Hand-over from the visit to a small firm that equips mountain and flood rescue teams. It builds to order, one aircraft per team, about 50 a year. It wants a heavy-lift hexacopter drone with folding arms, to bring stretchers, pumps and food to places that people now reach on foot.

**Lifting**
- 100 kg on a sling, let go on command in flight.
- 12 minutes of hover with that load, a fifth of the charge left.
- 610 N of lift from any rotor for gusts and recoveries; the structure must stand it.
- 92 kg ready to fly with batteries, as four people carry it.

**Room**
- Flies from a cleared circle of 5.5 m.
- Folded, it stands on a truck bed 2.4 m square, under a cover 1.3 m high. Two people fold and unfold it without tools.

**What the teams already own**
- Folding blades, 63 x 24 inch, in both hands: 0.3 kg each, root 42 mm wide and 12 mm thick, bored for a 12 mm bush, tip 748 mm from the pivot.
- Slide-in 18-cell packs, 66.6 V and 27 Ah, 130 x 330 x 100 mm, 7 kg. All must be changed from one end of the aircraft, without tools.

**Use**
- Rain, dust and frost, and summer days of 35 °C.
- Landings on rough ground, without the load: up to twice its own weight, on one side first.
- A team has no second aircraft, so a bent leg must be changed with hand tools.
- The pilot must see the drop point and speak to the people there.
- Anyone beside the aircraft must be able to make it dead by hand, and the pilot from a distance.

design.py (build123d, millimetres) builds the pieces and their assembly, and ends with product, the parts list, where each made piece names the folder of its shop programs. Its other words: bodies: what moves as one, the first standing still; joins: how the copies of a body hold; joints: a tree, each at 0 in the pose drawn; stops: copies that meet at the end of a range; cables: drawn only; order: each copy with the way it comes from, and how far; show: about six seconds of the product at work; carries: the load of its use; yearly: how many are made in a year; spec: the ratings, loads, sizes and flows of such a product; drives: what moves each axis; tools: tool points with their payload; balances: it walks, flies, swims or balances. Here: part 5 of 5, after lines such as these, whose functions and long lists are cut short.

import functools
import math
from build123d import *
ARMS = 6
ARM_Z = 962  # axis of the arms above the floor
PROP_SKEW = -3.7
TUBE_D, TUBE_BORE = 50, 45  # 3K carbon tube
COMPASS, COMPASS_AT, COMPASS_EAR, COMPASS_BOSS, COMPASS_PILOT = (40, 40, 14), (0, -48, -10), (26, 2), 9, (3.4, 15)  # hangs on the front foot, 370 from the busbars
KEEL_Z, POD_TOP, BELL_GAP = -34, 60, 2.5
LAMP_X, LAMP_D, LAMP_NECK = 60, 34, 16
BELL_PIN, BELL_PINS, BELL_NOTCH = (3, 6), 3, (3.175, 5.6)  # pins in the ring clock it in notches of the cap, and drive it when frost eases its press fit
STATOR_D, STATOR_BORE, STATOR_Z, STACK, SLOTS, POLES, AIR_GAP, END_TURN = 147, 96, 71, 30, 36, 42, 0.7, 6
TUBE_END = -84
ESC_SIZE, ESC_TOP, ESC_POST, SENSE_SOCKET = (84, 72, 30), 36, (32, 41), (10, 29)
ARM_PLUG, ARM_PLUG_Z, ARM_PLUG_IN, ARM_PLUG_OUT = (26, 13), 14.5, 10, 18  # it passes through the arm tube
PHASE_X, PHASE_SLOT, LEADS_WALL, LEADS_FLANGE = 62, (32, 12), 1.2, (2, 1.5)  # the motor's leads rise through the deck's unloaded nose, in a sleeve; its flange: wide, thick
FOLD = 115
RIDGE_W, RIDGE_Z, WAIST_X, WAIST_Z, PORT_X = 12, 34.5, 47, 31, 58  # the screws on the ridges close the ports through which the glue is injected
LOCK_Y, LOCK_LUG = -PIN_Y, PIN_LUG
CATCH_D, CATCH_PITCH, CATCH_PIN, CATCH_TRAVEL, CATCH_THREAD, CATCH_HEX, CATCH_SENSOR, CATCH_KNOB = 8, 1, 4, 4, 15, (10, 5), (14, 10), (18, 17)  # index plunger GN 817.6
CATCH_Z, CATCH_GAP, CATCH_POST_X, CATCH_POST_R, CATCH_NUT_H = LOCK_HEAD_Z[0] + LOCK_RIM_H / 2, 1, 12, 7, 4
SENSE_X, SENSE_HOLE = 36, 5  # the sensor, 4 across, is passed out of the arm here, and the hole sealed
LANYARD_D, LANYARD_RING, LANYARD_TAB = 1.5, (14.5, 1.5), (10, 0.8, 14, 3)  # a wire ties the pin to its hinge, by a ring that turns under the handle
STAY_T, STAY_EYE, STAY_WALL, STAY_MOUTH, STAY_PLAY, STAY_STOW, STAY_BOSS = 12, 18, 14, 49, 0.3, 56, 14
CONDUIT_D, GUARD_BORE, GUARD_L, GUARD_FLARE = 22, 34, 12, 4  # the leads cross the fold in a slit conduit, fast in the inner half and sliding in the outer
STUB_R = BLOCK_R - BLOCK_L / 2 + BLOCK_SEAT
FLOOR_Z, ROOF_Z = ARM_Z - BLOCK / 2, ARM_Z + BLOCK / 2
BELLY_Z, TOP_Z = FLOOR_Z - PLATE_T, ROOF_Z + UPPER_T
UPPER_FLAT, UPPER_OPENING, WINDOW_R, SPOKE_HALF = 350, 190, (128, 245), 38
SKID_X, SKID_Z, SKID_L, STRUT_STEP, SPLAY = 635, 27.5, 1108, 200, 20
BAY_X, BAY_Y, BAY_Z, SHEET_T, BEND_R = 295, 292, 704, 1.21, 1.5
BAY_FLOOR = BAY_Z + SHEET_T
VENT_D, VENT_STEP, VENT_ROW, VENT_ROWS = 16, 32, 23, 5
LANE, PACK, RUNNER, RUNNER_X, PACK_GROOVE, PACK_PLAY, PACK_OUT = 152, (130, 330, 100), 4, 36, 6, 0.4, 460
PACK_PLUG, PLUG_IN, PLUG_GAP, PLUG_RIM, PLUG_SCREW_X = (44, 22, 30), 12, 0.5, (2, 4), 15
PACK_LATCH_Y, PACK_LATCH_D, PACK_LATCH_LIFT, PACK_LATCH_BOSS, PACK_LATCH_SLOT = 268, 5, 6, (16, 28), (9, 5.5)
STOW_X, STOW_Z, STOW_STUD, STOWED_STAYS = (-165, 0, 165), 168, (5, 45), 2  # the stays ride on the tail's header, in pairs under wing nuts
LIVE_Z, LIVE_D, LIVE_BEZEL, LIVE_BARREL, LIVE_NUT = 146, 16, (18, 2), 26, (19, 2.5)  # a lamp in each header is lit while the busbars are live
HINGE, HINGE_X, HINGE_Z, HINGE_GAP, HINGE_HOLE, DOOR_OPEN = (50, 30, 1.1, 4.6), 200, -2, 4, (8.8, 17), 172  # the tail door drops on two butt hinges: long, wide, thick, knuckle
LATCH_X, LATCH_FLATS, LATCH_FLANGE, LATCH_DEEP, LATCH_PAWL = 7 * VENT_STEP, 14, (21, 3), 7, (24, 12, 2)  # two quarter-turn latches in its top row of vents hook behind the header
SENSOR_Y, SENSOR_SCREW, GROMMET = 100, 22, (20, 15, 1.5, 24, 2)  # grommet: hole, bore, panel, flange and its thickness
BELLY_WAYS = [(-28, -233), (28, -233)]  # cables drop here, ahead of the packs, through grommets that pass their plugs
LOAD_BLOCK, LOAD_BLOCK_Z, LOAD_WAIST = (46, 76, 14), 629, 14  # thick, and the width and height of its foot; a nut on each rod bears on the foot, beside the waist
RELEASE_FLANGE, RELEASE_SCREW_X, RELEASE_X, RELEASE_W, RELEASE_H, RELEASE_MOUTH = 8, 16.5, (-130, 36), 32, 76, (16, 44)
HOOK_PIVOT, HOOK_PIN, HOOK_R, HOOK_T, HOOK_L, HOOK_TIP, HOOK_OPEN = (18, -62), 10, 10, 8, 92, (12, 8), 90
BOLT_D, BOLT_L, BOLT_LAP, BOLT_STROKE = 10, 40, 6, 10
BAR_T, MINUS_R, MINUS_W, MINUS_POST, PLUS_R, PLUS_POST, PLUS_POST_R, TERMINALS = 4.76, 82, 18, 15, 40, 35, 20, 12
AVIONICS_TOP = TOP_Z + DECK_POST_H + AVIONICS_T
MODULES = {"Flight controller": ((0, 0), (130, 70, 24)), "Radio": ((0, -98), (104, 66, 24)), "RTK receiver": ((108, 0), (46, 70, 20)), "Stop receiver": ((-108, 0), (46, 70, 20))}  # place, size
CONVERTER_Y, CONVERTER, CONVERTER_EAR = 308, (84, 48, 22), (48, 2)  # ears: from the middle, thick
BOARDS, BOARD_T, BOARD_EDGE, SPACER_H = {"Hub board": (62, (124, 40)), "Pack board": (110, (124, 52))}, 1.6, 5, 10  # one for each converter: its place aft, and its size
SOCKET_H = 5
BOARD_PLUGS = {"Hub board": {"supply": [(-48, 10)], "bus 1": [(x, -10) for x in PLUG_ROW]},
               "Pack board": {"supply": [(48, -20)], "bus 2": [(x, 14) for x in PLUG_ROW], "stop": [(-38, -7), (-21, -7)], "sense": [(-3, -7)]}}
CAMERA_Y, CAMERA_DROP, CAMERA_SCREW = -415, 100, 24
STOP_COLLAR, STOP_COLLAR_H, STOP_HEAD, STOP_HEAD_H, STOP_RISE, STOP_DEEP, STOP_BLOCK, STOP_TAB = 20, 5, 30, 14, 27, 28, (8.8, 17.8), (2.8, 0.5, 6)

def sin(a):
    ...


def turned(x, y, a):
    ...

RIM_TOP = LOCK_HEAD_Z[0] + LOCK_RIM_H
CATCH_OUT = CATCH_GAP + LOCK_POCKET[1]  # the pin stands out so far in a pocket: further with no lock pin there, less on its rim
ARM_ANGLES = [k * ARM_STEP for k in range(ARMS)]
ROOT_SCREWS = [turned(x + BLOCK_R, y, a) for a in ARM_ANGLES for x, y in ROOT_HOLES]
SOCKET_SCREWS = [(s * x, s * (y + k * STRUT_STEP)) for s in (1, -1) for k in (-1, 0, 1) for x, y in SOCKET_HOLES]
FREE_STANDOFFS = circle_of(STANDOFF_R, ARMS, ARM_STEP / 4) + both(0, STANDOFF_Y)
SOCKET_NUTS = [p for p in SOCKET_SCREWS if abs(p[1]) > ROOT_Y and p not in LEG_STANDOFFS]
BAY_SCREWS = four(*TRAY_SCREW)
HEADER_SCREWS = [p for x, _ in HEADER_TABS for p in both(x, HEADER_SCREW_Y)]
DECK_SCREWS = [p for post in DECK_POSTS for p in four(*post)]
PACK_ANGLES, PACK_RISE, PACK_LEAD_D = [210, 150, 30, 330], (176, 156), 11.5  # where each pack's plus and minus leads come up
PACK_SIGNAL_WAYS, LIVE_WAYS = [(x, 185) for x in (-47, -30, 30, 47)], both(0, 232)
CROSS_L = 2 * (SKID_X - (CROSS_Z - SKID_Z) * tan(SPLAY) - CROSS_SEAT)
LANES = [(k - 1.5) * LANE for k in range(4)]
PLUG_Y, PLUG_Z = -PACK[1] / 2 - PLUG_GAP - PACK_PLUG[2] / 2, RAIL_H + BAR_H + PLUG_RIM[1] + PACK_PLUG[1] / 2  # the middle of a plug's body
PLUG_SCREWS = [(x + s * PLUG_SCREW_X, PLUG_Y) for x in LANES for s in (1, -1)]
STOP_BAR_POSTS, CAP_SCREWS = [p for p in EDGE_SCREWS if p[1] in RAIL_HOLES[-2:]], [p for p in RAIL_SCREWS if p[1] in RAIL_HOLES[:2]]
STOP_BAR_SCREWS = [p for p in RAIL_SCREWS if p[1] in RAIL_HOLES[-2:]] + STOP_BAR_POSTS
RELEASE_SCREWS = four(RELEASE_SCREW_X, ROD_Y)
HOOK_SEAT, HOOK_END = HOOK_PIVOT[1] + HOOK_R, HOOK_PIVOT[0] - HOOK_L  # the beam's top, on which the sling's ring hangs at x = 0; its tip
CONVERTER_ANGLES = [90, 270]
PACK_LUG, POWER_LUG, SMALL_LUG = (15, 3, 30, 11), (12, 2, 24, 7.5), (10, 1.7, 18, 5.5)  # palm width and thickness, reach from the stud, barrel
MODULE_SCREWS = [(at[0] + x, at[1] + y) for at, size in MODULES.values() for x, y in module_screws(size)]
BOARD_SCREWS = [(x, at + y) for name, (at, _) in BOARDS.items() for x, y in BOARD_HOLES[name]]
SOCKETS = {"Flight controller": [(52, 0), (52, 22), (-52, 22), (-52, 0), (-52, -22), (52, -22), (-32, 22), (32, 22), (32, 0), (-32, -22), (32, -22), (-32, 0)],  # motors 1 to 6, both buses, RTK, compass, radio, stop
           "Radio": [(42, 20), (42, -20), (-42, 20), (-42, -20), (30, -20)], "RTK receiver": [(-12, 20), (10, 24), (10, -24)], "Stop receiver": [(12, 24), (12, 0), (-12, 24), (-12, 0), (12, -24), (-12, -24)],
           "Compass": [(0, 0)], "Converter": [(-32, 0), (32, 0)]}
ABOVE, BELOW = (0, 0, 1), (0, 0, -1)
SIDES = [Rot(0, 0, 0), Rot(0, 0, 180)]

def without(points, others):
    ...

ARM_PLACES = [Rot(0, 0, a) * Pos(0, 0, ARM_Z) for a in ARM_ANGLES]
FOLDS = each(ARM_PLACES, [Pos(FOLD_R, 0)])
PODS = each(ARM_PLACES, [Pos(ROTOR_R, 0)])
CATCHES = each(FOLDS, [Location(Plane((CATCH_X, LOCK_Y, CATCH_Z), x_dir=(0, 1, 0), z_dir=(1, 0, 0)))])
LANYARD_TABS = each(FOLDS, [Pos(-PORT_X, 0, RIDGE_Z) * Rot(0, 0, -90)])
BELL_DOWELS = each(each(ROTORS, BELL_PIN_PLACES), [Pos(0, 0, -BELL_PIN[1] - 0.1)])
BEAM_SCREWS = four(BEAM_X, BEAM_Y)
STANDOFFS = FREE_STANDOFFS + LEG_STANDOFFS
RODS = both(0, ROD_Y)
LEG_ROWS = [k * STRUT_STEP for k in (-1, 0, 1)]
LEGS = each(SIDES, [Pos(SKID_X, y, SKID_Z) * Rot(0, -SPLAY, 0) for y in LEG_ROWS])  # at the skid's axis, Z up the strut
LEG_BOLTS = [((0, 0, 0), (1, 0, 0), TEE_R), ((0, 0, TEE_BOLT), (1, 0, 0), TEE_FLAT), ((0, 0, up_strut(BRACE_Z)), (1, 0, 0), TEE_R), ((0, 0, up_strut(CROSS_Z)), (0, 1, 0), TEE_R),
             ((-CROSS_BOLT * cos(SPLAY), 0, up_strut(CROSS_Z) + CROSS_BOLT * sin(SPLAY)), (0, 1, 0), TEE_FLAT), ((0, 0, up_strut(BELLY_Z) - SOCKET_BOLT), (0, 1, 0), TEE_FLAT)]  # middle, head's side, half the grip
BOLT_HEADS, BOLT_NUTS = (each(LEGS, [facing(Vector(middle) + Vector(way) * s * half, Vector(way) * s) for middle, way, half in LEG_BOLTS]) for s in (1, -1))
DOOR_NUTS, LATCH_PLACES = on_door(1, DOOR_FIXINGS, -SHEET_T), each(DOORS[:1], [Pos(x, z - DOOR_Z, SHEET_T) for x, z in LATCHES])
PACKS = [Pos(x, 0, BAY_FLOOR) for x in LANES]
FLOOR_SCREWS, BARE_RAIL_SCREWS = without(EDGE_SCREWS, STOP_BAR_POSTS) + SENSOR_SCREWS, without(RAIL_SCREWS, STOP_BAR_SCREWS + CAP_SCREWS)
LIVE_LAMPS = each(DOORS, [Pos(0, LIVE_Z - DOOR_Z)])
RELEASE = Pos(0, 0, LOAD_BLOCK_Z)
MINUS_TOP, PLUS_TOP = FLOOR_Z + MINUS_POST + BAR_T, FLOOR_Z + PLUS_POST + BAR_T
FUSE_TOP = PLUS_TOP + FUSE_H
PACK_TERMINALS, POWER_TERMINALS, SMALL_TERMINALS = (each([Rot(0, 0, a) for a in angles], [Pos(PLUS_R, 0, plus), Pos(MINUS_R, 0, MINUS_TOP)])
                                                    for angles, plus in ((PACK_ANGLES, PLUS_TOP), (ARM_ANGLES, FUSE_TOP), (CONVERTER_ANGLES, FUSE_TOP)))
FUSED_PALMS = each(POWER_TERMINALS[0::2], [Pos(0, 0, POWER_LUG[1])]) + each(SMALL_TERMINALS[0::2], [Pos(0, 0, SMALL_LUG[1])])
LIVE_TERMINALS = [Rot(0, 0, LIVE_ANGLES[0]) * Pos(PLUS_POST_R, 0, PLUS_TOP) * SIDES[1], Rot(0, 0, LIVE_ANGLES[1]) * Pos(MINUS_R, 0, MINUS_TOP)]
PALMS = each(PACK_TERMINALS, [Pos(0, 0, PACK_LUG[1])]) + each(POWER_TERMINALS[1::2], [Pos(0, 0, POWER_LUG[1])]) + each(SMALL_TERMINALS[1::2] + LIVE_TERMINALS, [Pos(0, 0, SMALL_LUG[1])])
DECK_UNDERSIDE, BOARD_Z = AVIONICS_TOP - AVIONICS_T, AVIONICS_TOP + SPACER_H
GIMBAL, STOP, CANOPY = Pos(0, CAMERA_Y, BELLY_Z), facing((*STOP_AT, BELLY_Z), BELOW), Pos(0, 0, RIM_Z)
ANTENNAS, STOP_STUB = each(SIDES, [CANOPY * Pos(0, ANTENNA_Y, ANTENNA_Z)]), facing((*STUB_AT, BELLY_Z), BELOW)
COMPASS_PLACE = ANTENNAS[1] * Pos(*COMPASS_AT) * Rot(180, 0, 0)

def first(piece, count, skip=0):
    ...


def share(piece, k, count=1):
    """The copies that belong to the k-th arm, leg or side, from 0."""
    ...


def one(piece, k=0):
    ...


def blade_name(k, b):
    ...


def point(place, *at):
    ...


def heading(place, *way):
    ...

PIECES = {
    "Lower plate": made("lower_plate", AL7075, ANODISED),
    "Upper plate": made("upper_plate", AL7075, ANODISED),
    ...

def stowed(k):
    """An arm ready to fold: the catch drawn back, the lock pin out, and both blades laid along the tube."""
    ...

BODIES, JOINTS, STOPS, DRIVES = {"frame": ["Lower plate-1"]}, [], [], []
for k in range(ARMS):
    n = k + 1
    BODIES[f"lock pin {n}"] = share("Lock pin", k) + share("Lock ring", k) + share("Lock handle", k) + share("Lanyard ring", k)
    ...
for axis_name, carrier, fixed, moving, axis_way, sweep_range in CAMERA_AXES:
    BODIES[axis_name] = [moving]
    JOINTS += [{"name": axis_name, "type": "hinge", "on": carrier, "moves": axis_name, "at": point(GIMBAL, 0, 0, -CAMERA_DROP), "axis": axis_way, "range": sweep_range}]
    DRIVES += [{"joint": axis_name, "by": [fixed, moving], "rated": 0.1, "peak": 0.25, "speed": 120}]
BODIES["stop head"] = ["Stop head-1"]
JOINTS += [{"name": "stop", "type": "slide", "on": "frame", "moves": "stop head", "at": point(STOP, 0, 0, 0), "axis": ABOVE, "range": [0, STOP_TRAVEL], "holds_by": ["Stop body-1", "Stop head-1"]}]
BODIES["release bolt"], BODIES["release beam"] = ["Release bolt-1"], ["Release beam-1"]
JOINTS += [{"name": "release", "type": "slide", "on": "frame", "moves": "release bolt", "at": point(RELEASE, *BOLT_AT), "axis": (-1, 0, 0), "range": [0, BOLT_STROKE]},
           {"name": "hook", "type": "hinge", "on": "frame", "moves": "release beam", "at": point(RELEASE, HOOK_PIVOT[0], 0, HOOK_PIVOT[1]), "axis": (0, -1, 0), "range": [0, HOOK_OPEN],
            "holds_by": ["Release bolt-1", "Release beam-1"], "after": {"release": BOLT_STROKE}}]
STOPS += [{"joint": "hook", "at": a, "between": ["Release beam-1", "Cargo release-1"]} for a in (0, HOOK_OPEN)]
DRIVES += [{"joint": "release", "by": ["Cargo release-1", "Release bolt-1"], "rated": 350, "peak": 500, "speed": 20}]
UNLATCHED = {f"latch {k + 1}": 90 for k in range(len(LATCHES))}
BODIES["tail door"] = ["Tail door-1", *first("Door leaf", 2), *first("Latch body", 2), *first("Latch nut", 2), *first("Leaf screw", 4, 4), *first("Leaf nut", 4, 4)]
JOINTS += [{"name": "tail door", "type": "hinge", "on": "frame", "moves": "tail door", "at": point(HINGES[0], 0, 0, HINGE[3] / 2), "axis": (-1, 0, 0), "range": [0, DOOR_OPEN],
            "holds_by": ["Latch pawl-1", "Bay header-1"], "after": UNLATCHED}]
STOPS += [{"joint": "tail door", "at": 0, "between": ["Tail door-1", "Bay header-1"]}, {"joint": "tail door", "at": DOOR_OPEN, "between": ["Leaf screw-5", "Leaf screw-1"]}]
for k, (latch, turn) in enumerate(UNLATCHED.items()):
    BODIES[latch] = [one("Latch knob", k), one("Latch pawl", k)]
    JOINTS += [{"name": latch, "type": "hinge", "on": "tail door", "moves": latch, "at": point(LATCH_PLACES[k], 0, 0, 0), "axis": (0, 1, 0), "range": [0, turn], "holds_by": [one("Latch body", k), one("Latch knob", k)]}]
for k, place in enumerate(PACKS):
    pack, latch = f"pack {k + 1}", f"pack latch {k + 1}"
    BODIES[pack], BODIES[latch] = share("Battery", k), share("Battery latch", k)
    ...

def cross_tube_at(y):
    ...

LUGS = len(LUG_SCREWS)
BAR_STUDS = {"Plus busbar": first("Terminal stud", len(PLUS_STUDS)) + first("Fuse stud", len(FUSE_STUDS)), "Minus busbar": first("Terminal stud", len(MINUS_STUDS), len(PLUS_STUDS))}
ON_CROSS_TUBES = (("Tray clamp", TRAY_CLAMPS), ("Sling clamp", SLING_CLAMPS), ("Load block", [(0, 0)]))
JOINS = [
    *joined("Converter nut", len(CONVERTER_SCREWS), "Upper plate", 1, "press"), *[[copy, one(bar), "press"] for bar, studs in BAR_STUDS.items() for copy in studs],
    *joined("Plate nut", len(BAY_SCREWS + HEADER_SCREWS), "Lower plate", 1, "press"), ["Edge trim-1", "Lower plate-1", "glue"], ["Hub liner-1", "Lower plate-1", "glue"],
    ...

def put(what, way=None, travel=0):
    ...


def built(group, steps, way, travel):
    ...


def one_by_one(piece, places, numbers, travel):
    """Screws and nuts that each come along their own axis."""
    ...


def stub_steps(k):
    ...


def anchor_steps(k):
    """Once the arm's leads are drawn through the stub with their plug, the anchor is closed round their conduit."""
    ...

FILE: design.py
def motor_steps(k):
    band = [put(share("Rotor ring", k)), *one_by_one("Bell pin", BELL_DOWELS, range(k * BELL_PINS, (k + 1) * BELL_PINS), 8)]
    bell = [put(share("Rotor cap", k)), put(share("Motor shaft", k), BELOW, 20), *built(f"ring {k + 1}", band, BELOW, 70), put(share("Magnet ring", k), BELOW, 60)]
    lower, upper = ([one("Bearing outer ring", 2 * k + b), one("Bearing inner ring", 2 * k + b)] for b in (0, 1))
    return [put(share("Motor base", k)), put(share("Stator stack", k) + share("Stator windings", k), ABOVE, 40), put(upper, BELOW, 57), put(share("Outer spacer", k), BELOW, 45), put(share("Inner spacer", k), BELOW, 45),
            put(share("Bearing spring", k), BELOW, 22), put(lower, BELOW, 20), put(share("Circlip", k), BELOW, 8), *built(f"bell {k + 1}", bell, ABOVE, 60), put(share("Retainer", k), BELOW, 8), put(share("Retainer screw", k, 3), BELOW, 15),
            *built(f"deck {k + 1}", [put(share("Motor deck", k)), put(share("Air baffle", k), ABOVE, 5), put(share("Lead sleeve", k), BELOW, 12)], BELOW, 20), put(share("Motor screw", k, 4), BELOW, 20),
            put(share("Speed controller", k), BELOW, 22), put(share("Controller screw", k, 4), BELOW, 25)]


def arm_steps(k):
    screws, bushes, inward = share("Arm port screw", k, 2), share("Fold bush", k, 2), heading(FOLDS[k], -1, 0, 0)
    half = [put(share("Outer hinge", k)), put([bushes[0], one("Lock bush", k)], ABOVE, 20), put([bushes[1]], BELOW, 15), put(share("Fold guard", k), inward, 25)]
    return [put(share("Arm tube", k)), *built(f"outer half {k + 1}", half, inward, 70), put([screws[0]], ABOVE, 15), put([screws[1], one("Arm locating screw", k)], BELOW, 15),
            put(share("Pod saddle", k, 2), ABOVE, 30), put(share("Saddle dowel", k, 2), ABOVE, 30), *built(f"motor {k + 1}", motor_steps(k), ABOVE, 100), put(share("Pod strap", k, 2), BELOW, 30),
            put(share("Clamp screw", k, 4), ABOVE, 75)]


def cover_steps(k):
    """Once the arm is pinned: its leads, drawn through the tube, are plugged in, and the pod is closed."""
    return [put(share("Arm plug", k), heading(PODS[k], -1, 0, 0), ARM_PLUG_IN + 2), put(share("Pod shell", k), BELOW, 105), put(share("Shell screw", k, 2), BELOW, 85), put(share("Lamp", k), BELOW, 10),
            put(share("Pod cap", k), ABOVE, 120), put(share("Cap screw", k, 2), ABOVE, 30), put(share("Cowl screw", k, 2), BELOW, 30)]


def lock_steps(k):
    return [put(share("Lock pin", k)), put(share("Lock ring", k), BELOW, 45), put(share("Lanyard ring", k), ABOVE, 16), put(share("Lock handle", k), heading(FOLDS[k], 1, 0, 0), 35)]


def catch_steps(k):
    """Screwed in until its pin bottoms in a pocket, and locked by its nut."""
    unit = [put(share("Catch body", k) + share("Catch pin", k)), put(share("Catch nut", k), heading(CATCHES[k], *BELOW), 18)]
    return built(f"catch {k + 1}", unit, heading(CATCHES[k], *ABOVE), 15)

def propeller_steps(k):
    washers = share("Friction washer", k, 4)
    return [put(share("Hub", k)), put(share("Pivot spring", k, 2), ABOVE, 15), put(washers[0::2], ABOVE, 15), put([blade_name(k, b) for b in (0, 1)], ABOVE, 15), put(share("Blade bush", k, 2), ABOVE, 15),
            put(washers[1::2], ABOVE, 5), put(share("Hub strap", k), ABOVE, 10), put(share("Pivot screw", k, 2), ABOVE, 42), put(share("Pivot washer", k, 2), BELOW, 15), put(share("Pivot nut", k, 2), BELOW, 15)]


def leg_bolt_steps(side, bolts):
    numbers = [len(LEG_BOLTS) * leg + bolt for leg in range(3 * side, 3 * side + 3) for bolt in bolts]
    groups = [[k for k in numbers if k % len(LEG_BOLTS) == bolt] for bolt in bolts]
    return [put([one(piece, k) for k in group], heading(places[group[0]], *ABOVE), travel) for group in groups for piece, places, travel in (("Leg bolt", BOLT_HEADS, 48), ("Leg nut", BOLT_NUTS, 15))]


def ladder_steps(side):
    """Three struts in their skid, and the braces slid on from above."""
    up, aft, fore = (heading(LEGS[3 * side], *way) for way in (ABOVE, (0, 1, 0), (0, -1, 0)))
    tees, inner, outer, plugs, braces, ends = (share(piece, side, count) for piece, count in (("Skid tee", 3), ("Mid sleeve", 2), ("End sleeve", 2), ("Skid plug", 2), ("Brace", 2), ("Brace tee", 2)))
    rung = [put(share("Brace cross", side)), put(braces[:1], fore, 30), put(braces[1:], aft, 30), put(ends[:1], fore, 30), put(ends[1:], aft, 30)]
    along = [put([copy], way, travel) for way, row in ((aft, (inner[0], tees[2], outer[0], plugs[0])), (fore, (inner[1], tees[0], outer[1], plugs[1]))) for copy, travel in zip(row, (535, 385, 335, 20))]
    return [put(share("Skid", side)), put(tees[1:2], aft, 585), *along, put(share("Strut", side, 3), up, 45), *built(f"rung {side + 1}", rung, up, 450), *leg_bolt_steps(side, (0, 1, 2))]


def carrier_steps(y):
    """A cross tube with its clamps, the inner ones first."""
    clamps = [(x, one(piece, k)) for piece, places in ON_CROSS_TUBES for k, (x, row) in enumerate(places) if row == y]
    return [put([cross_tube_at(y)])] + [put([copy], (math.copysign(1, x), 0, 0), round(CROSS_L / 2 - abs(x) + LOAD_BLOCK[0])) for x, copy in sorted(clamps, key=lambda c: abs(c[0]))]


STOP_BAR_STEPS = [put(["Pack stop-1"]), put(first("Battery plug", len(PACKS)), ABOVE, 5), put(first("Plug screw", len(PLUG_SCREWS)), BELOW, 15)]
TRAY_STEPS = [
    put(["Bay tray-1"]), *one_by_one("Door nut", DOOR_NUTS, (0, 1), 5), put(first("Grommet", len(BELLY_WAYS)), ABOVE, 5),
    *[step for k, y in enumerate(LEG_ROWS) for step in built(f"carrier {k + 1}", carrier_steps(y), BELOW, 25)],
    put(["Loudspeaker-1", "Height radar-1", *first("Link antenna", 2)], BELOW, 85), put(first("Floor screw", len(FLOOR_SCREWS)), ABOVE, 15), put(first("Battery rail", 3) + first("Pack stop spacer", len(STOP_BAR_POSTS)), ABOVE, 15),
    put(first("Rail screw", len(BARE_RAIL_SCREWS)) + first("Rail cap", 3), ABOVE, 25), *built("stop bar", STOP_BAR_STEPS, ABOVE, 15),
    put(first("Pack stop screw", len(STOP_BAR_SCREWS)) + first("Rail cap screw", len(CAP_SCREWS)), ABOVE, 30),
    *[put([one("Foot nut", k)], (0, math.copysign(1, y), 0), 22) for k, (_, y) in enumerate(RODS)],  # they are run up the rods as these come through the floor
    *[step for side in (0, 1) for step in [put(share("Cross tee", side, 3), heading(SIDES[side], 1, 0, 0), 45)] + leg_bolt_steps(side, (4,))]]
LEG_STEPS = [step for side in (0, 1) for step in built(f"ladder {side + 1}", ladder_steps(side), heading(LEGS[3 * side], *BELOW), 310) + leg_bolt_steps(side, (3, 5))]  # up through the cross tees into the sockets
DOOR_STEPS = [put(["Tail door-1"]), put(first("Latch body", 2) + first("Latch knob", 2), (0, 1, 0), 15), put(first("Latch nut", 2), (0, -1, 0), 12), put(first("Door leaf", 2) + first("Tray leaf", 2), (0, 1, 0), 5),
              put(first("Leaf screw", 4, 4), (0, 1, 0), 10), put(first("Leaf nut", 4, 4), (0, -1, 0), 10)]
HANGER_STEPS = [[put(share("Cross beam", k)), put(share("Hanger rod", k), BELOW, 45), put(share("Rod nut", k), ABOVE, 15), put(share("Jam nut", k), BELOW, 285)] for k in (0, 1)]
PAWL_STEPS = [{"put": [one("Latch pawl", k)], "path": [[0, -8, 0], [s * (LANE - LATCH_X), 0, 0], [0, 0, -VENT_ROW], [0, -2 * BAY_Y - 20, 0]]}
              for k, s in enumerate(math.copysign(1, point(place, 0, 0, 0)[0]) for place in LATCH_PLACES)]  # from the open nose, between two packs; with the door let down they go straight on
HEADER_STEPS = [[put([one("Bay header", k)]), put([one("Live lamp", k)], heading(place, *ABOVE), 30), put([one("Live lamp nut", k)], heading(place, *BELOW), 30), *own]
                for k, (place, own) in enumerate(zip(LIVE_LAMPS, ([put(first("Stay stud", len(STOW_X)), (0, -1, 0), 48)], one_by_one("Door nut", DOOR_NUTS, (2, 3), 5))))]
STAY_STEPS = [*[put(first("Arm stay", ARMS)[k::STOWED_STAYS], (0, 1, 0), STOW_STUD[1] + 1 - k * STAY_EYE) for k in range(STOWED_STAYS)], put(first("Stay nut", len(STOW_X)), (0, 1, 0), 12)]
LID_STEPS = [put(["Upper plate-1"]), put(first("Converter nut", 4), BELOW, 5), put(first("Converter", 2) + first("Deck post", len(DECK_SCREWS)), ABOVE, 15), put(first("Converter screw", 4), ABOVE, 10),
             put(first("Post screw", len(DECK_SCREWS)), BELOW, 15)]
AVIONICS_STEPS = [put(["Avionics deck-1"]), put([one(name) for name in MODULES] + first("Board spacer", len(BOARD_SCREWS)), ABOVE, 10), put(first("Module screw", len(MODULE_SCREWS + BOARD_SCREWS)), BELOW, 10),
                  put([one(name) for name in BOARDS], ABOVE, 30), put(first("Board screw", len(BOARD_SCREWS)), ABOVE, 10)]
CANOPY_STEPS = [put(["Canopy-1"]), put(first("Canopy lug", LUGS), BELOW, 35), put(first("Lug insert", LUGS), BELOW, 12), put(first("Antenna foot", 2), BELOW, 140), put(first("Antenna", 2), ABOVE, 15), put(first("Antenna nut", 2), BELOW, 40),
                put(["Compass-1"], BELOW, 140), put(first("Compass screw", 2), BELOW, 140)]
ORDER = [
    put(["Lower plate-1"]), put(first("Plate nut", len(BAY_SCREWS + HEADER_SCREWS)), ABOVE, 10), put(["Hub liner-1"], ABOVE, 10),
    put(first("Short insulator", 3) + first("Tall insulator", 3), ABOVE, 10), put(first("Insulator screw", 6), BELOW, 10),
    *[step for bar, studs in BAR_STUDS.items() for step in built(bar.lower(), [put([one(bar)]), put(studs, BELOW, 26)], ABOVE, 50)], put(first("Busbar screw", 6), ABOVE, 12),
    put(first("Arm fuse", ARMS) + first("Converter fuse", 2), ABOVE, 22),
    put(first("Pack terminal", len(PACK_TERMINALS)) + first("Power terminal", len(POWER_TERMINALS)) + first("Small terminal", len(SMALL_TERMINALS) + 1) + ["Fused terminal-1"], ABOVE, 15),
    put(first("Terminal washer", len(PALMS)) + first("Fuse nut", len(FUSED_PALMS)), ABOVE, 15), put(first("Terminal nut", len(PALMS)), ABOVE, 15),
    *[step for k in range(ARMS) for step in built(f"stub {k + 1}", stub_steps(k), ABOVE, 40)], put(first("Standoff", len(STANDOFFS)) + first("Side web", ARMS), ABOVE, 70),
    put(first("Lower plate screw", len(without(ROOT_SCREWS, SOCKET_SCREWS + BEAM_SCREWS) + FREE_STANDOFFS)), BELOW, 15), put(first("Side beam", 2), BELOW, 15), put(first("Beam screw", 4), BELOW, 50),
    put(first("Leg socket", len(LEGS)), BELOW, 15), put(first("Socket screw", len(SOCKET_SCREWS)), BELOW, 70), put(first("Socket nut", len(SOCKET_NUTS)), ABOVE, 12),
    *[step for k in (0, 1) for step in built(f"hanger {k + 1}", HANGER_STEPS[k], BELOW, 25)], put(first("Beam bolt", 4), ABOVE, 70), put(first("Beam nut", 4), BELOW, 15),
    *built("tail header", HEADER_STEPS[0], BELOW, 15), *built("nose header", HEADER_STEPS[1], BELOW, 15), put(first("Bay screw", len(HEADER_SCREWS), len(BAY_SCREWS)), BELOW, 12),
    *built("tray", TRAY_STEPS, BELOW, 330), put(first("Bay screw", len(BAY_SCREWS)), BELOW, 12), *LEG_STEPS,
    put(["Cargo release-1", "Release bolt-1", "Release beam-1"], BELOW, 35), put(first("Release screw", len(RELEASE_SCREWS)), BELOW, 25), put(first("Rod nut", 2, 2), BELOW, 25),
    *built("lid", LID_STEPS, ABOVE, 15), put(first("Upper plate screw", len(ROOT_SCREWS + STANDOFFS)), ABOVE, 15), *built("avionics", AVIONICS_STEPS, ABOVE, 15), put(first("Deck screw", len(DECK_SCREWS)), ABOVE, 12),
    put(["Gimbal base-1", "Gimbal yaw arm-1", "Gimbal fork-1", "Camera-1"], BELOW, 15), put(first("Camera screw", 4), ABOVE, 12),
    put(["Stop body-1", "Stop head-1", "Stop antenna-1"], BELOW, 15), put(["Stop nut-1", "Antenna nut-3"], ABOVE, 12), put(["Stop contacts-1"], ABOVE, 10),
    *[step for k in range(ARMS) for step in anchor_steps(k) + built(f"arm {k + 1}", arm_steps(k), heading(FOLDS[k], 1, 0, 0), 30)],
    put(first("Fold pin", ARMS), ABOVE, 66), put(first("Fold washer", ARMS), BELOW, 16), put(first("Fold nut", ARMS), BELOW, 16),
    *[step for k in range(ARMS) for step in built(f"lock pin {k + 1}", lock_steps(k), ABOVE, 53) + catch_steps(k) + cover_steps(k)],
    *[step for k in range(ARMS) for step in built(f"propeller {k + 1}", propeller_steps(k), ABOVE, 12)], put(first("Hub screw", 4 * ARMS), ABOVE, 52),
    {"put": ["Edge trim-1"], "in_place": "wound"}, *built("canopy", CANOPY_STEPS, ABOVE, 135), put(first("Canopy screw", LUGS), BELOW, 12),
    put(first("Battery", len(PACKS)), (0, 1, 0), PACK_OUT + 10), put(first("Battery latch", len(PACKS)), ABOVE, 35), *STAY_STEPS,  # each latch is held up while its pack slides in
    *built("tail door", DOOR_STEPS, (0, 1, 0), 15), put(first("Leaf screw", 4), (0, 1, 0), 10), put(first("Leaf nut", 4), (0, -1, 0), 10),
    *PAWL_STEPS,
    put(["Bay door-1"], (0, -1, 0), 15), put(first("Door screw", 4), (0, -1, 0), 12),
]

# ---------------------------------------------------------------- cables
HERE = Location()
POWER_D, PHASE_D, FEED_D, SIGNAL_D, COAX_D, SENSE_D, WIRE_D = 8.5, 6.5, 5, 4, 3, 2.5, 2
AHEAD, BACK, NORTH, SOUTH = (1, 0, 0), (-1, 0, 0), (0, 1, 0), (0, -1, 0)
PLUG_TOP = BOARD_Z + BOARD_T + 7
TWIST_X, TWIST = 260, (16, 120, 16)  # where it begins; radius, pitch, quarter turns
CONDUIT_X = (-GUARD_L, 200)
POLES_OF = [("red rubber", PLUS_R, 1), ("black rubber", MINUS_R, -1)]


def via(at, way, place=HERE, body="frame"):
    return [body, point(place, *at), heading(place, *way)]


def cable(d, finish, *through):
    return {"d": d, "finish": finish, "through": list(through)}


def terminal(angle, radius, top, lug, way):
    return via((radius + lug[2], 0, top + lug[3] / 2), way, Rot(0, 0, angle))


def board_plug(kind, k):
    """Plugs of one kind are counted on through both boards."""
    return [(x, at + y, PLUG_TOP) for name, (at, _) in BOARDS.items() for x, y in BOARD_PLUGS[name].get(kind, [])][k]


def socket(name, k):
    (x, y), size = MODULES[name]
    return x + SOCKETS[name][k][0], y + SOCKETS[name][k][1], AVIONICS_TOP + size[2] + SOCKET_H


def arch(start, end, z):
    """Up out of one socket, across at that height, and down into another."""
    across = Vector(end[0] - start[0], end[1] - start[1])
    step = across.normalized() * min(across.length / 2, 28)
    tops = [(start[0] + step.X, start[1] + step.Y, z), (end[0] - step.X, end[1] - step.Y, z)]
    return [via(start, ABOVE), *[via(top, tuple(across)) for top in tops[:1 + (across.length > 60)]], via(end, BELOW)]


def through_arm(k, side, across, pod_end):
    """Along stub, conduit and arm tube to the plug; across is the place in the conduit. A loose twist in the outer arm holds 146 mm, of which the fold takes 95."""
    arm, (radius, pitch, quarters) = f"arm {k + 1}", TWIST
    angles = [math.degrees(math.atan2(across[1], across[0])) + 90 * side * n for n in range(quarters + 1)]
    twist = [via((TWIST_X + n * pitch / 4, *turned(radius, 0, a)), (pitch / math.tau, *turned(0, side * radius, a)), FOLDS[k], arm) for n, a in enumerate(angles)]
    return [via((STUB_R, *across), AHEAD, ARM_PLACES[k]), via((CONDUIT_X[0], *across), AHEAD, FOLDS[k]), via((CONDUIT_X[1], *across), AHEAD, FOLDS[k], arm), *twist,
            via((TWIST_X + (quarters + 1.5) * pitch / 4, *turned(radius, 0, angles[-1] + 60 * side)), AHEAD, FOLDS[k], arm), via((TUBE_END - 10, *pod_end), AHEAD, PODS[k], arm), via((-ESC_SIZE[0] / 2 - ARM_PLUG_OUT, *pod_end), AHEAD, PODS[k], arm)]


def arm_cables(k):
    arm, side, rear = f"arm {k + 1}", (-1) ** k, -ESC_SIZE[0] / 2
    lugs = {1: FUSE_TOP, -1: MINUS_TOP}
    signal = [*arch(socket("Flight controller", k), point(ARM_PLACES[k], 195, 63 * side, TOP_Z - ARM_Z), PLUG_TOP + 34), via((220, 45 * side, 5), (1, -side, -0.3), ARM_PLACES[k])]
    windings = [(PHASE_D, "yellow rubber", -7), (PHASE_D, "blue rubber", 0), (PHASE_D, "orange rubber", 7), (WIRE_D, "white rubber", 12.5)]  # three phases and the thermistor
    return [*[cable(POWER_D, colour, terminal(ARM_ANGLES[k], r, lugs[s], POWER_LUG, AHEAD), *through_arm(k, side, (0, 4.4 * s), (-7 * s * side, ARM_PLUG_Z - 2))) for colour, r, s in POLES_OF],
            cable(SIGNAL_D, "grey rubber", *signal, *through_arm(k, side, (6.6 * side, 0), (0, ARM_PLUG_Z + 4))),
            cable(CONDUIT_D, "black plastic", via((CONDUIT_X[0], 0, 0), AHEAD, FOLDS[k]), via((CONDUIT_X[1], 0, 0), AHEAD, FOLDS[k], arm)),
            *[cable(d, colour, via((-rear, y, 31), AHEAD, PODS[k], arm), via((PHASE_X, y, 31 + rear + PHASE_X), ABOVE, PODS[k], arm), via((PHASE_X, y, STATOR_Z - END_TURN), ABOVE, PODS[k], arm)) for d, colour, y in windings],
            cable(SIGNAL_D, "grey rubber", via((SOCKET_H - rear, 0, ARM_PLUG_Z), AHEAD, PODS[k], arm), via((LAMP_X, 0, 0), BELOW, PODS[k], arm), via((LAMP_X, 0, KEEL_Z + 6), BELOW, PODS[k], arm))]


def lock_cables(k):
    """The lock pin's lanyard, and the sensor's lead: into the arm behind the joint, and along the twist to the controller."""
    arm, side, fold, ring_z = f"arm {k + 1}", (-1) ** k, FOLDS[k], RIM_TOP + LANYARD_RING[1] / 2
    (_, _, reach, barrel), edge = LANYARD_TAB, CATCH_SENSOR[0] / 2 * sin(45)
    lanyard = [via((reach, 0, barrel / 2), AHEAD, LANYARD_TABS[k]), via((-PORT_X, LOCK_Y, 0), BELOW, fold), via((-PORT_X + 14, LOCK_Y, -14), AHEAD, fold), via((-PORT_X + 28, LOCK_Y, 10), ABOVE, fold),
               via((-LANYARD_RING[0] / 2 - LANYARD_RING[1], LOCK_Y, ring_z), AHEAD, fold, f"lock pin {k + 1}")]
    entry = [((SENSE_X, LOCK_Y + edge, CATCH_Z + edge), (0, 1, 1)), ((SENSE_X, -11, WAIST_Z + 11), NORTH), ((SENSE_X, 0, WAIST_Z), BELOW), ((SENSE_X, 0, TUBE_D / 2), BELOW),
             ((SENSE_X + 8, 0, TUBE_D / 2 - 8), AHEAD), ((CONDUIT_X[1] / 2, -12 * side, 12), (1, -0.1 * side, -0.1)), ((CONDUIT_X[1], -TWIST[0] * side, 0), AHEAD)]
    along = through_arm(k, side, (-side, 0), (SENSE_SOCKET[0], 16))[3:-1]
    return [cable(LANYARD_D, "stainless steel", *lanyard),
            cable(SENSE_D, "black rubber", *[via(at, way, fold, arm) for at, way in entry], *along, via((-ESC_SIZE[0] / 2 - SOCKET_H, *SENSE_SOCKET), AHEAD, PODS[k], arm))]


def pack_cables(k):
    """Up from the fixed plug at the nose, and aft well above the pack; those that pass the cross beams are tied to them."""
    face, radial, bow, over = PLUG_Y - PACK_PLUG[2] / 2, Rot(0, 0, PACK_ANGLES[k]), 36, 130
    outboard = math.copysign(1, LANES[k])

    def loop(x, bow, over):
        return [via((x, face, PLUG_Z), SOUTH, PACKS[k]), *[via((x, face - bow, z), ABOVE, PACKS[k]) for z in (PLUG_Z + bow, over - bow)], via((x, face, over), NORTH, PACKS[k])]

    leads = []
    for (colour, r, s), top, rise in zip(POLES_OF, (PLUS_TOP, MINUS_TOP), PACK_RISE):
        z, (x, y, _) = top + PACK_LUG[3] / 2, point(radial, rise, 0, 0)
        under_beams = [via((x, y - 60, BAY_FLOOR + over), NORTH)] * (y > 0)
        leads += [cable(PACK_LEAD_D, colour, *loop(12 * s * outboard, bow, over), *under_beams, via((x, y, BELLY_Z - 25), ABOVE), via((x, y, z - bow), ABOVE),
                        via((rise - bow, 0, z), BACK, radial), terminal(PACK_ANGLES[k], r, top, PACK_LUG, BACK))]
    x, y = PACK_SIGNAL_WAYS[k]
    return leads + [cable(SIGNAL_D, "grey rubber", *loop(0, bow + 14, over + 20), via((x, y - 50, BAY_FLOOR + over + 20), NORTH), via((x, y, BELLY_Z - 20), ABOVE), *arch((x, y, TOP_Z), board_plug("bus 2", k), PLUG_TOP + 22))]


def live_cables(k):
    """From each busbar along the liner, and down to the lamp in one header."""
    (_, way), low, lug = LIVE_WAYS[0], FLOOR_Z + 8, (SMALL_LUG[2], 0, SMALL_LUG[3] / 2)
    plus, minus = (via(lug, AHEAD, place) for place in LIVE_TERMINALS)
    starts = [[plus, via((-1, -7, PLUS_TOP - 6), BELOW), via((6, -7, low + 12), BELOW), via((9, (-1) ** k * 24, low), NORTH if k == 0 else SOUTH)],
              [minus, *([] if k == 0 else [via((-38, 104, low + 6), (-1, -0.8, -0.3)), via((-45, 60, low), SOUTH), via((-45, -100, low), (0.2, -1, 0))])]]
    return [cable(WIRE_D, colour, *start, via((1.2 * s, way - 10, FLOOR_Z + 10), NORTH, SIDES[k]), via((1.2 * s, way, FLOOR_Z), BELOW, SIDES[k]), via((3 * s, way, BAY_Z + LIVE_Z + 20), BELOW, SIDES[k]),
                  via((3 * s, BAY_Y - LIVE_BARREL, BAY_Z + LIVE_Z), NORTH, SIDES[k])) for (colour, _, s), start in zip(POLES_OF, starts)]


def converter_cables(k):
    (out, _), (feed, _) = SOCKETS["Converter"]
    top = TOP_Z + CONVERTER[2] + SOCKET_H
    leads = []
    for (colour, r, s), bar in zip(POLES_OF, (FUSE_TOP, MINUS_TOP)):
        rise, z = 210 - 7 * s, bar + SMALL_LUG[3] / 2
        over = arch(point(SIDES[k], 0, rise, top), point(SIDES[k], feed, CONVERTER_Y + 3 * s, top), top + 28 + 4 * s)
        leads += [cable(FEED_D, colour, terminal(CONVERTER_ANGLES[k], r, bar, SMALL_LUG, AHEAD), via((0, rise - 22, z), NORTH, SIDES[k]), via((0, rise, z + 22), ABOVE, SIDES[k]), *over)]
    return leads + [cable(FEED_D, "red rubber", *arch(point(SIDES[k], out, CONVERTER_Y, top), board_plug("supply", k), top + 48))]


def belly_cable(d, start, way, across, *rest):
    """Down through hub and bay ahead of the packs, through a grommet, and aft over the front cross tube to a unit under the tray; across is its place in the grommet."""
    x, y = (a + b for a, b in zip(BELLY_WAYS[way], across))
    return cable(d, "grey rubber" if d == SIGNAL_D else "black rubber", *arch(start, (x, y, TOP_Z + 20), PLUG_TOP + 46), via((x, y, BAY_Z), BELOW), via((x, y + 14, UNDER_TRAY), NORTH),
                 via((x, -STRUT_STEP + 20, UNDER_TRAY), NORTH), *rest)


def camera_cable(start, s):
    return cable(SIGNAL_D, "grey rubber", *arch(start, (62 * s, -UPPER_FLAT - 15, TOP_Z + 8), PLUG_TOP + 40), via((30 * s, CAMERA_Y + 8, FLOOR_Z + 45), (-s, -0.4, -1)),
                 via((3 * s, CAMERA_Y, FLOOR_Z + 8), BELOW), via((3 * s, CAMERA_Y, BELLY_Z), BELOW))


def canopy_cable(d, start, bow, end):
    """Hangs in a wide bow, so that the canopy can be lifted and the plug pulled."""
    x, y, z = start
    ahead = (0, -math.copysign(1, y), 0)
    return cable(d, "grey rubber" if d == SIGNAL_D else "black rubber", via(start, BELOW), via((x + math.copysign(24, bow), y, z - 24), (bow, 0, 0)), via((bow, 0.7 * y, PLUG_TOP + 6), ahead),
                 via((end[0], end[1] + math.copysign(30, y), end[2] + 24), ahead), via(end, BELOW))


def stop_cables(k):
    """One channel: from the board through a contact of the receiver, and on through one of the button's."""
    tabs = [point(STOP, (k - 0.5) * STOP_BLOCK[0], s * (STOP_BLOCK[1] / 2 - 0.8 * STOP_TAB[0]), -STOP_DEEP - STOP_TAB[2]) for s in (1, -1)]
    x, y, z = socket("Stop receiver", 2 + k)
    return [cable(SIGNAL_D, "yellow rubber", *arch(board_plug("stop", k), socket("Stop receiver", k), PLUG_TOP + 26 + 5 * k)),
            *[cable(WIRE_D, "yellow rubber", *arch((x + 1.25 * s, y, z), tab, PLUG_TOP + 26 + 4 * k)) for s, tab in zip((1, -1), tabs)]]

# Rails
#   66.6 V: four 18S packs in parallel on the busbars, each through a 300 A plug and 35 mm2 leads; together they give 390 A in loaded hover and 900 A at peak, 225 A a pack, or 300 A with one pack lost.
#     Each pack has its own fuse, protection board and main switch. Every branch is fused on the plus bar: 150 A for each arm, 30 A for each converter.
#     The two live lamps hang straight on the busbars, through a 1 A fuse of their own.
#   12 V A and 12 V B: each has a converter, 15 A, a board and a 10 A fuse of its own, and feeds one input of the flight controller. A carries bus 1 on the hub board (5.5 A), B bus 2 on the pack board (1.9 A).
#     Every load has a fuse of its own, and so have each rail's suppressor and capacitors.
#   5 V: from the flight controller, 1 A, for the RTK receiver and the compass.
# Loads and inputs
#   Rotor motors 1-6: one 200 A controller in each pod, which draws 65 A in hover and 150 A at peak through two 16 mm2 leads from the busbars, and gives up to 195 A to the stator's three 10 mm2 leads.
#     The controller brakes the motor, estimates its angle and reads its thermistor. Lamps 1-6: a two-core lead from each controller's lamp socket.
#   Catch sensors 1-6: a three-core lead to each controller, which reports it; the flight controller arms only when all six arms are locked.
#   Controllers 1-6: each has a screened four-core cable of its own from the flight controller (throttle, telemetry and their returns), so that no one wire serves two motors.
#   Stop: a pack's main switch is on while its RUN input sees the pack board's 220 ohm to earth; an open or shorted lead switches that pack off. Each pack is earthed through a diode to each of two channels,
#     and each channel runs through one contact of the stop receiver and one of the stop button. Either opens both channels and makes the whole aircraft dead; one broken wire doesn't.
#     The flight controller reads both channels by a cable of its own. Before it arms, it has the receiver open each in turn; a channel that stays shut then, or when the button opens the other, bars arming,
#     and on the ground the packs are switched off over CAN. The receiver is worked from outside the rotors, by the pilot and, on the ground only, by the radio stop buttons; nobody goes in while the live lamps are lit. Drawing the packs back isolates the aircraft.
#   CAN bus 1 (flight controller, loudspeaker, gimbal camera with its own drivers and encoders, radio with its fan, radar, stop receiver): one four-core cable each from the hub board (12 V, ground, CAN).
#   CAN bus 2 (flight controller, cargo release with its own driver and load cell, and the four packs, which have RUN in place of 12 V): likewise from the pack board. Both run at 125 kbit/s, with 120 ohm at each end.
#   RTK receiver, compass, radio data: one cable each from the flight controller. Video: one cable from camera to radio. Antennas: one coaxial cable each, two to the RTK receiver, two to the radio, one to the stop receiver.
UNDER_TRAY = BAY_Z - 14
CABLES = [
    *[lead for k in range(ARMS) for lead in arm_cables(k) + lock_cables(k)], *[lead for k in range(4) for lead in pack_cables(k)],
    *[lead for k in (0, 1) for lead in converter_cables(k) + stop_cables(k) + live_cables(k)],
    belly_cable(SIGNAL_D, board_plug("bus 1", 1), 0, (0, 3), via((-40, 40, UNDER_TRAY), NORTH), via((36 - LANE, SENSOR_Y, UNDER_TRAY), BACK)),
    belly_cable(SIGNAL_D, board_plug("bus 1", 5), 1, (-2, 0), via((40, 40, UNDER_TRAY), NORTH), via((LANE - 36, SENSOR_Y, UNDER_TRAY), AHEAD)),
    belly_cable(SIGNAL_D, board_plug("bus 2", 5), 0, (3, -1.5), via((RELEASE_X[0] + 30, -RELEASE_W / 2, LOAD_BLOCK_Z - 20), NORTH)),
    *[belly_cable(COAX_D, socket("Radio", 4 - k), 1 - k, (3.5 * s, -1.5), via((s * (LANE - SENSOR_SCREW - 9), -SENSOR_Y, BAY_Z - 7), (s, 0, 0))) for k, s in enumerate((1, -1))],
    *[canopy_cable(COAX_D, point(ANTENNAS[k], 0, 0, -12), 170, socket("RTK receiver", k + 1)) for k in (0, 1)],
    canopy_cable(SIGNAL_D, point(COMPASS_PLACE, 0, 0, COMPASS[2] + SOCKET_H), -150, socket("Flight controller", 9)),
    cable(SIGNAL_D, "grey rubber", *arch(board_plug("bus 1", 0), socket("Stop receiver", 4), PLUG_TOP + 38)),
    cable(SIGNAL_D, "grey rubber", *arch(board_plug("bus 1", 2), socket("Flight controller", 6), PLUG_TOP + 32)),
    cable(SIGNAL_D, "grey rubber", *arch(board_plug("bus 2", 4), socket("Flight controller", 7), PLUG_TOP + 32)),
    cable(SIGNAL_D, "yellow rubber", *arch(board_plug("sense", 0), socket("Flight controller", 11), PLUG_TOP + 42)),
    cable(SIGNAL_D, "grey rubber", *arch(board_plug("bus 1", 4), socket("Radio", 0), PLUG_TOP + 52)),
    camera_cable(board_plug("bus 1", 3), -1), camera_cable(socket("Radio", 1), 1),
    cable(COAX_D, "black rubber", *arch(socket("Stop receiver", 5), point(STOP_STUB, 0, 0, -12), PLUG_TOP + 24)),
    cable(SIGNAL_D, "grey rubber", *arch(socket("Flight controller", 8), socket("RTK receiver", 0), PLUG_TOP + 28)),
    cable(SIGNAL_D, "grey rubber", *arch(socket("Flight controller", 10), socket("Radio", 2), PLUG_TOP + 32)),
]


def spin(turns):
    return {f"rotor {k + 1}": (-1) ** k * 360 * turns for k in range(ARMS)}


STOWED = {joint: value for k in range(ARMS) for joint, value in stowed(k).items()}
SHOW = [
    {"move": {**spin(2), "camera yaw": 60, "camera pitch": -60, "camera roll": 15}, "seconds": 1.4, "steady": True},
    {"move": {**spin(3), "camera yaw": 0, "camera roll": 0, "release": BOLT_STROKE}, "seconds": 0.7, "steady": True},
    {"move": {**spin(4), "camera yaw": -60, "camera pitch": 0, "hook": HOOK_OPEN}, "seconds": 0.7, "steady": True},
    {"move": {**{f"catch {k + 1}": CATCH_OUT for k in range(ARMS)}, **UNLATCHED, "camera yaw": 0, "hook": 0}, "seconds": 0.5},
    {"move": {**STOWED, **{joint: angle - PROP_SKEW for joint, angle in spin(4).items()}, "release": 0, "tail door": DOOR_OPEN, "pack latch 4": PACK_LATCH_LIFT}, "seconds": 1.3},
    {"move": {**{f"fold {k + 1}": FOLD for k in range(ARMS)}, "pack 4": PACK_OUT / 2}, "seconds": 1.6},
]
PAYLOAD_KG, EMPTY_KG, PEAK_THRUST = 100, 92, 610

product = {
    "name": "Heavy-lift rescue hexacopter",
    "yearly": 50,
    "pieces": PIECES,
    "bodies": BODIES,
    "joins": JOINS,
    "joints": JOINTS,
    "stops": STOPS,
    "drives": DRIVES,
    "tools": [{"on": "Release beam-1", "at": point(RELEASE, 0, 0, HOOK_SEAT), "payload_kg": PAYLOAD_KG}],
    "balances": True,
    "carries": [{"on": ["Release beam-1"], "newtons": round(9.81 * PAYLOAD_KG)}],
    "cables": CABLES,
    "order": ORDER,
    "show": SHOW,
    "spec": {"grams": 1000 * EMPTY_KG, "volts": 66.6, "loads": [{"on": one("Hub", 0), "newtons": PEAK_THRUST, "way": ABOVE}]},
}
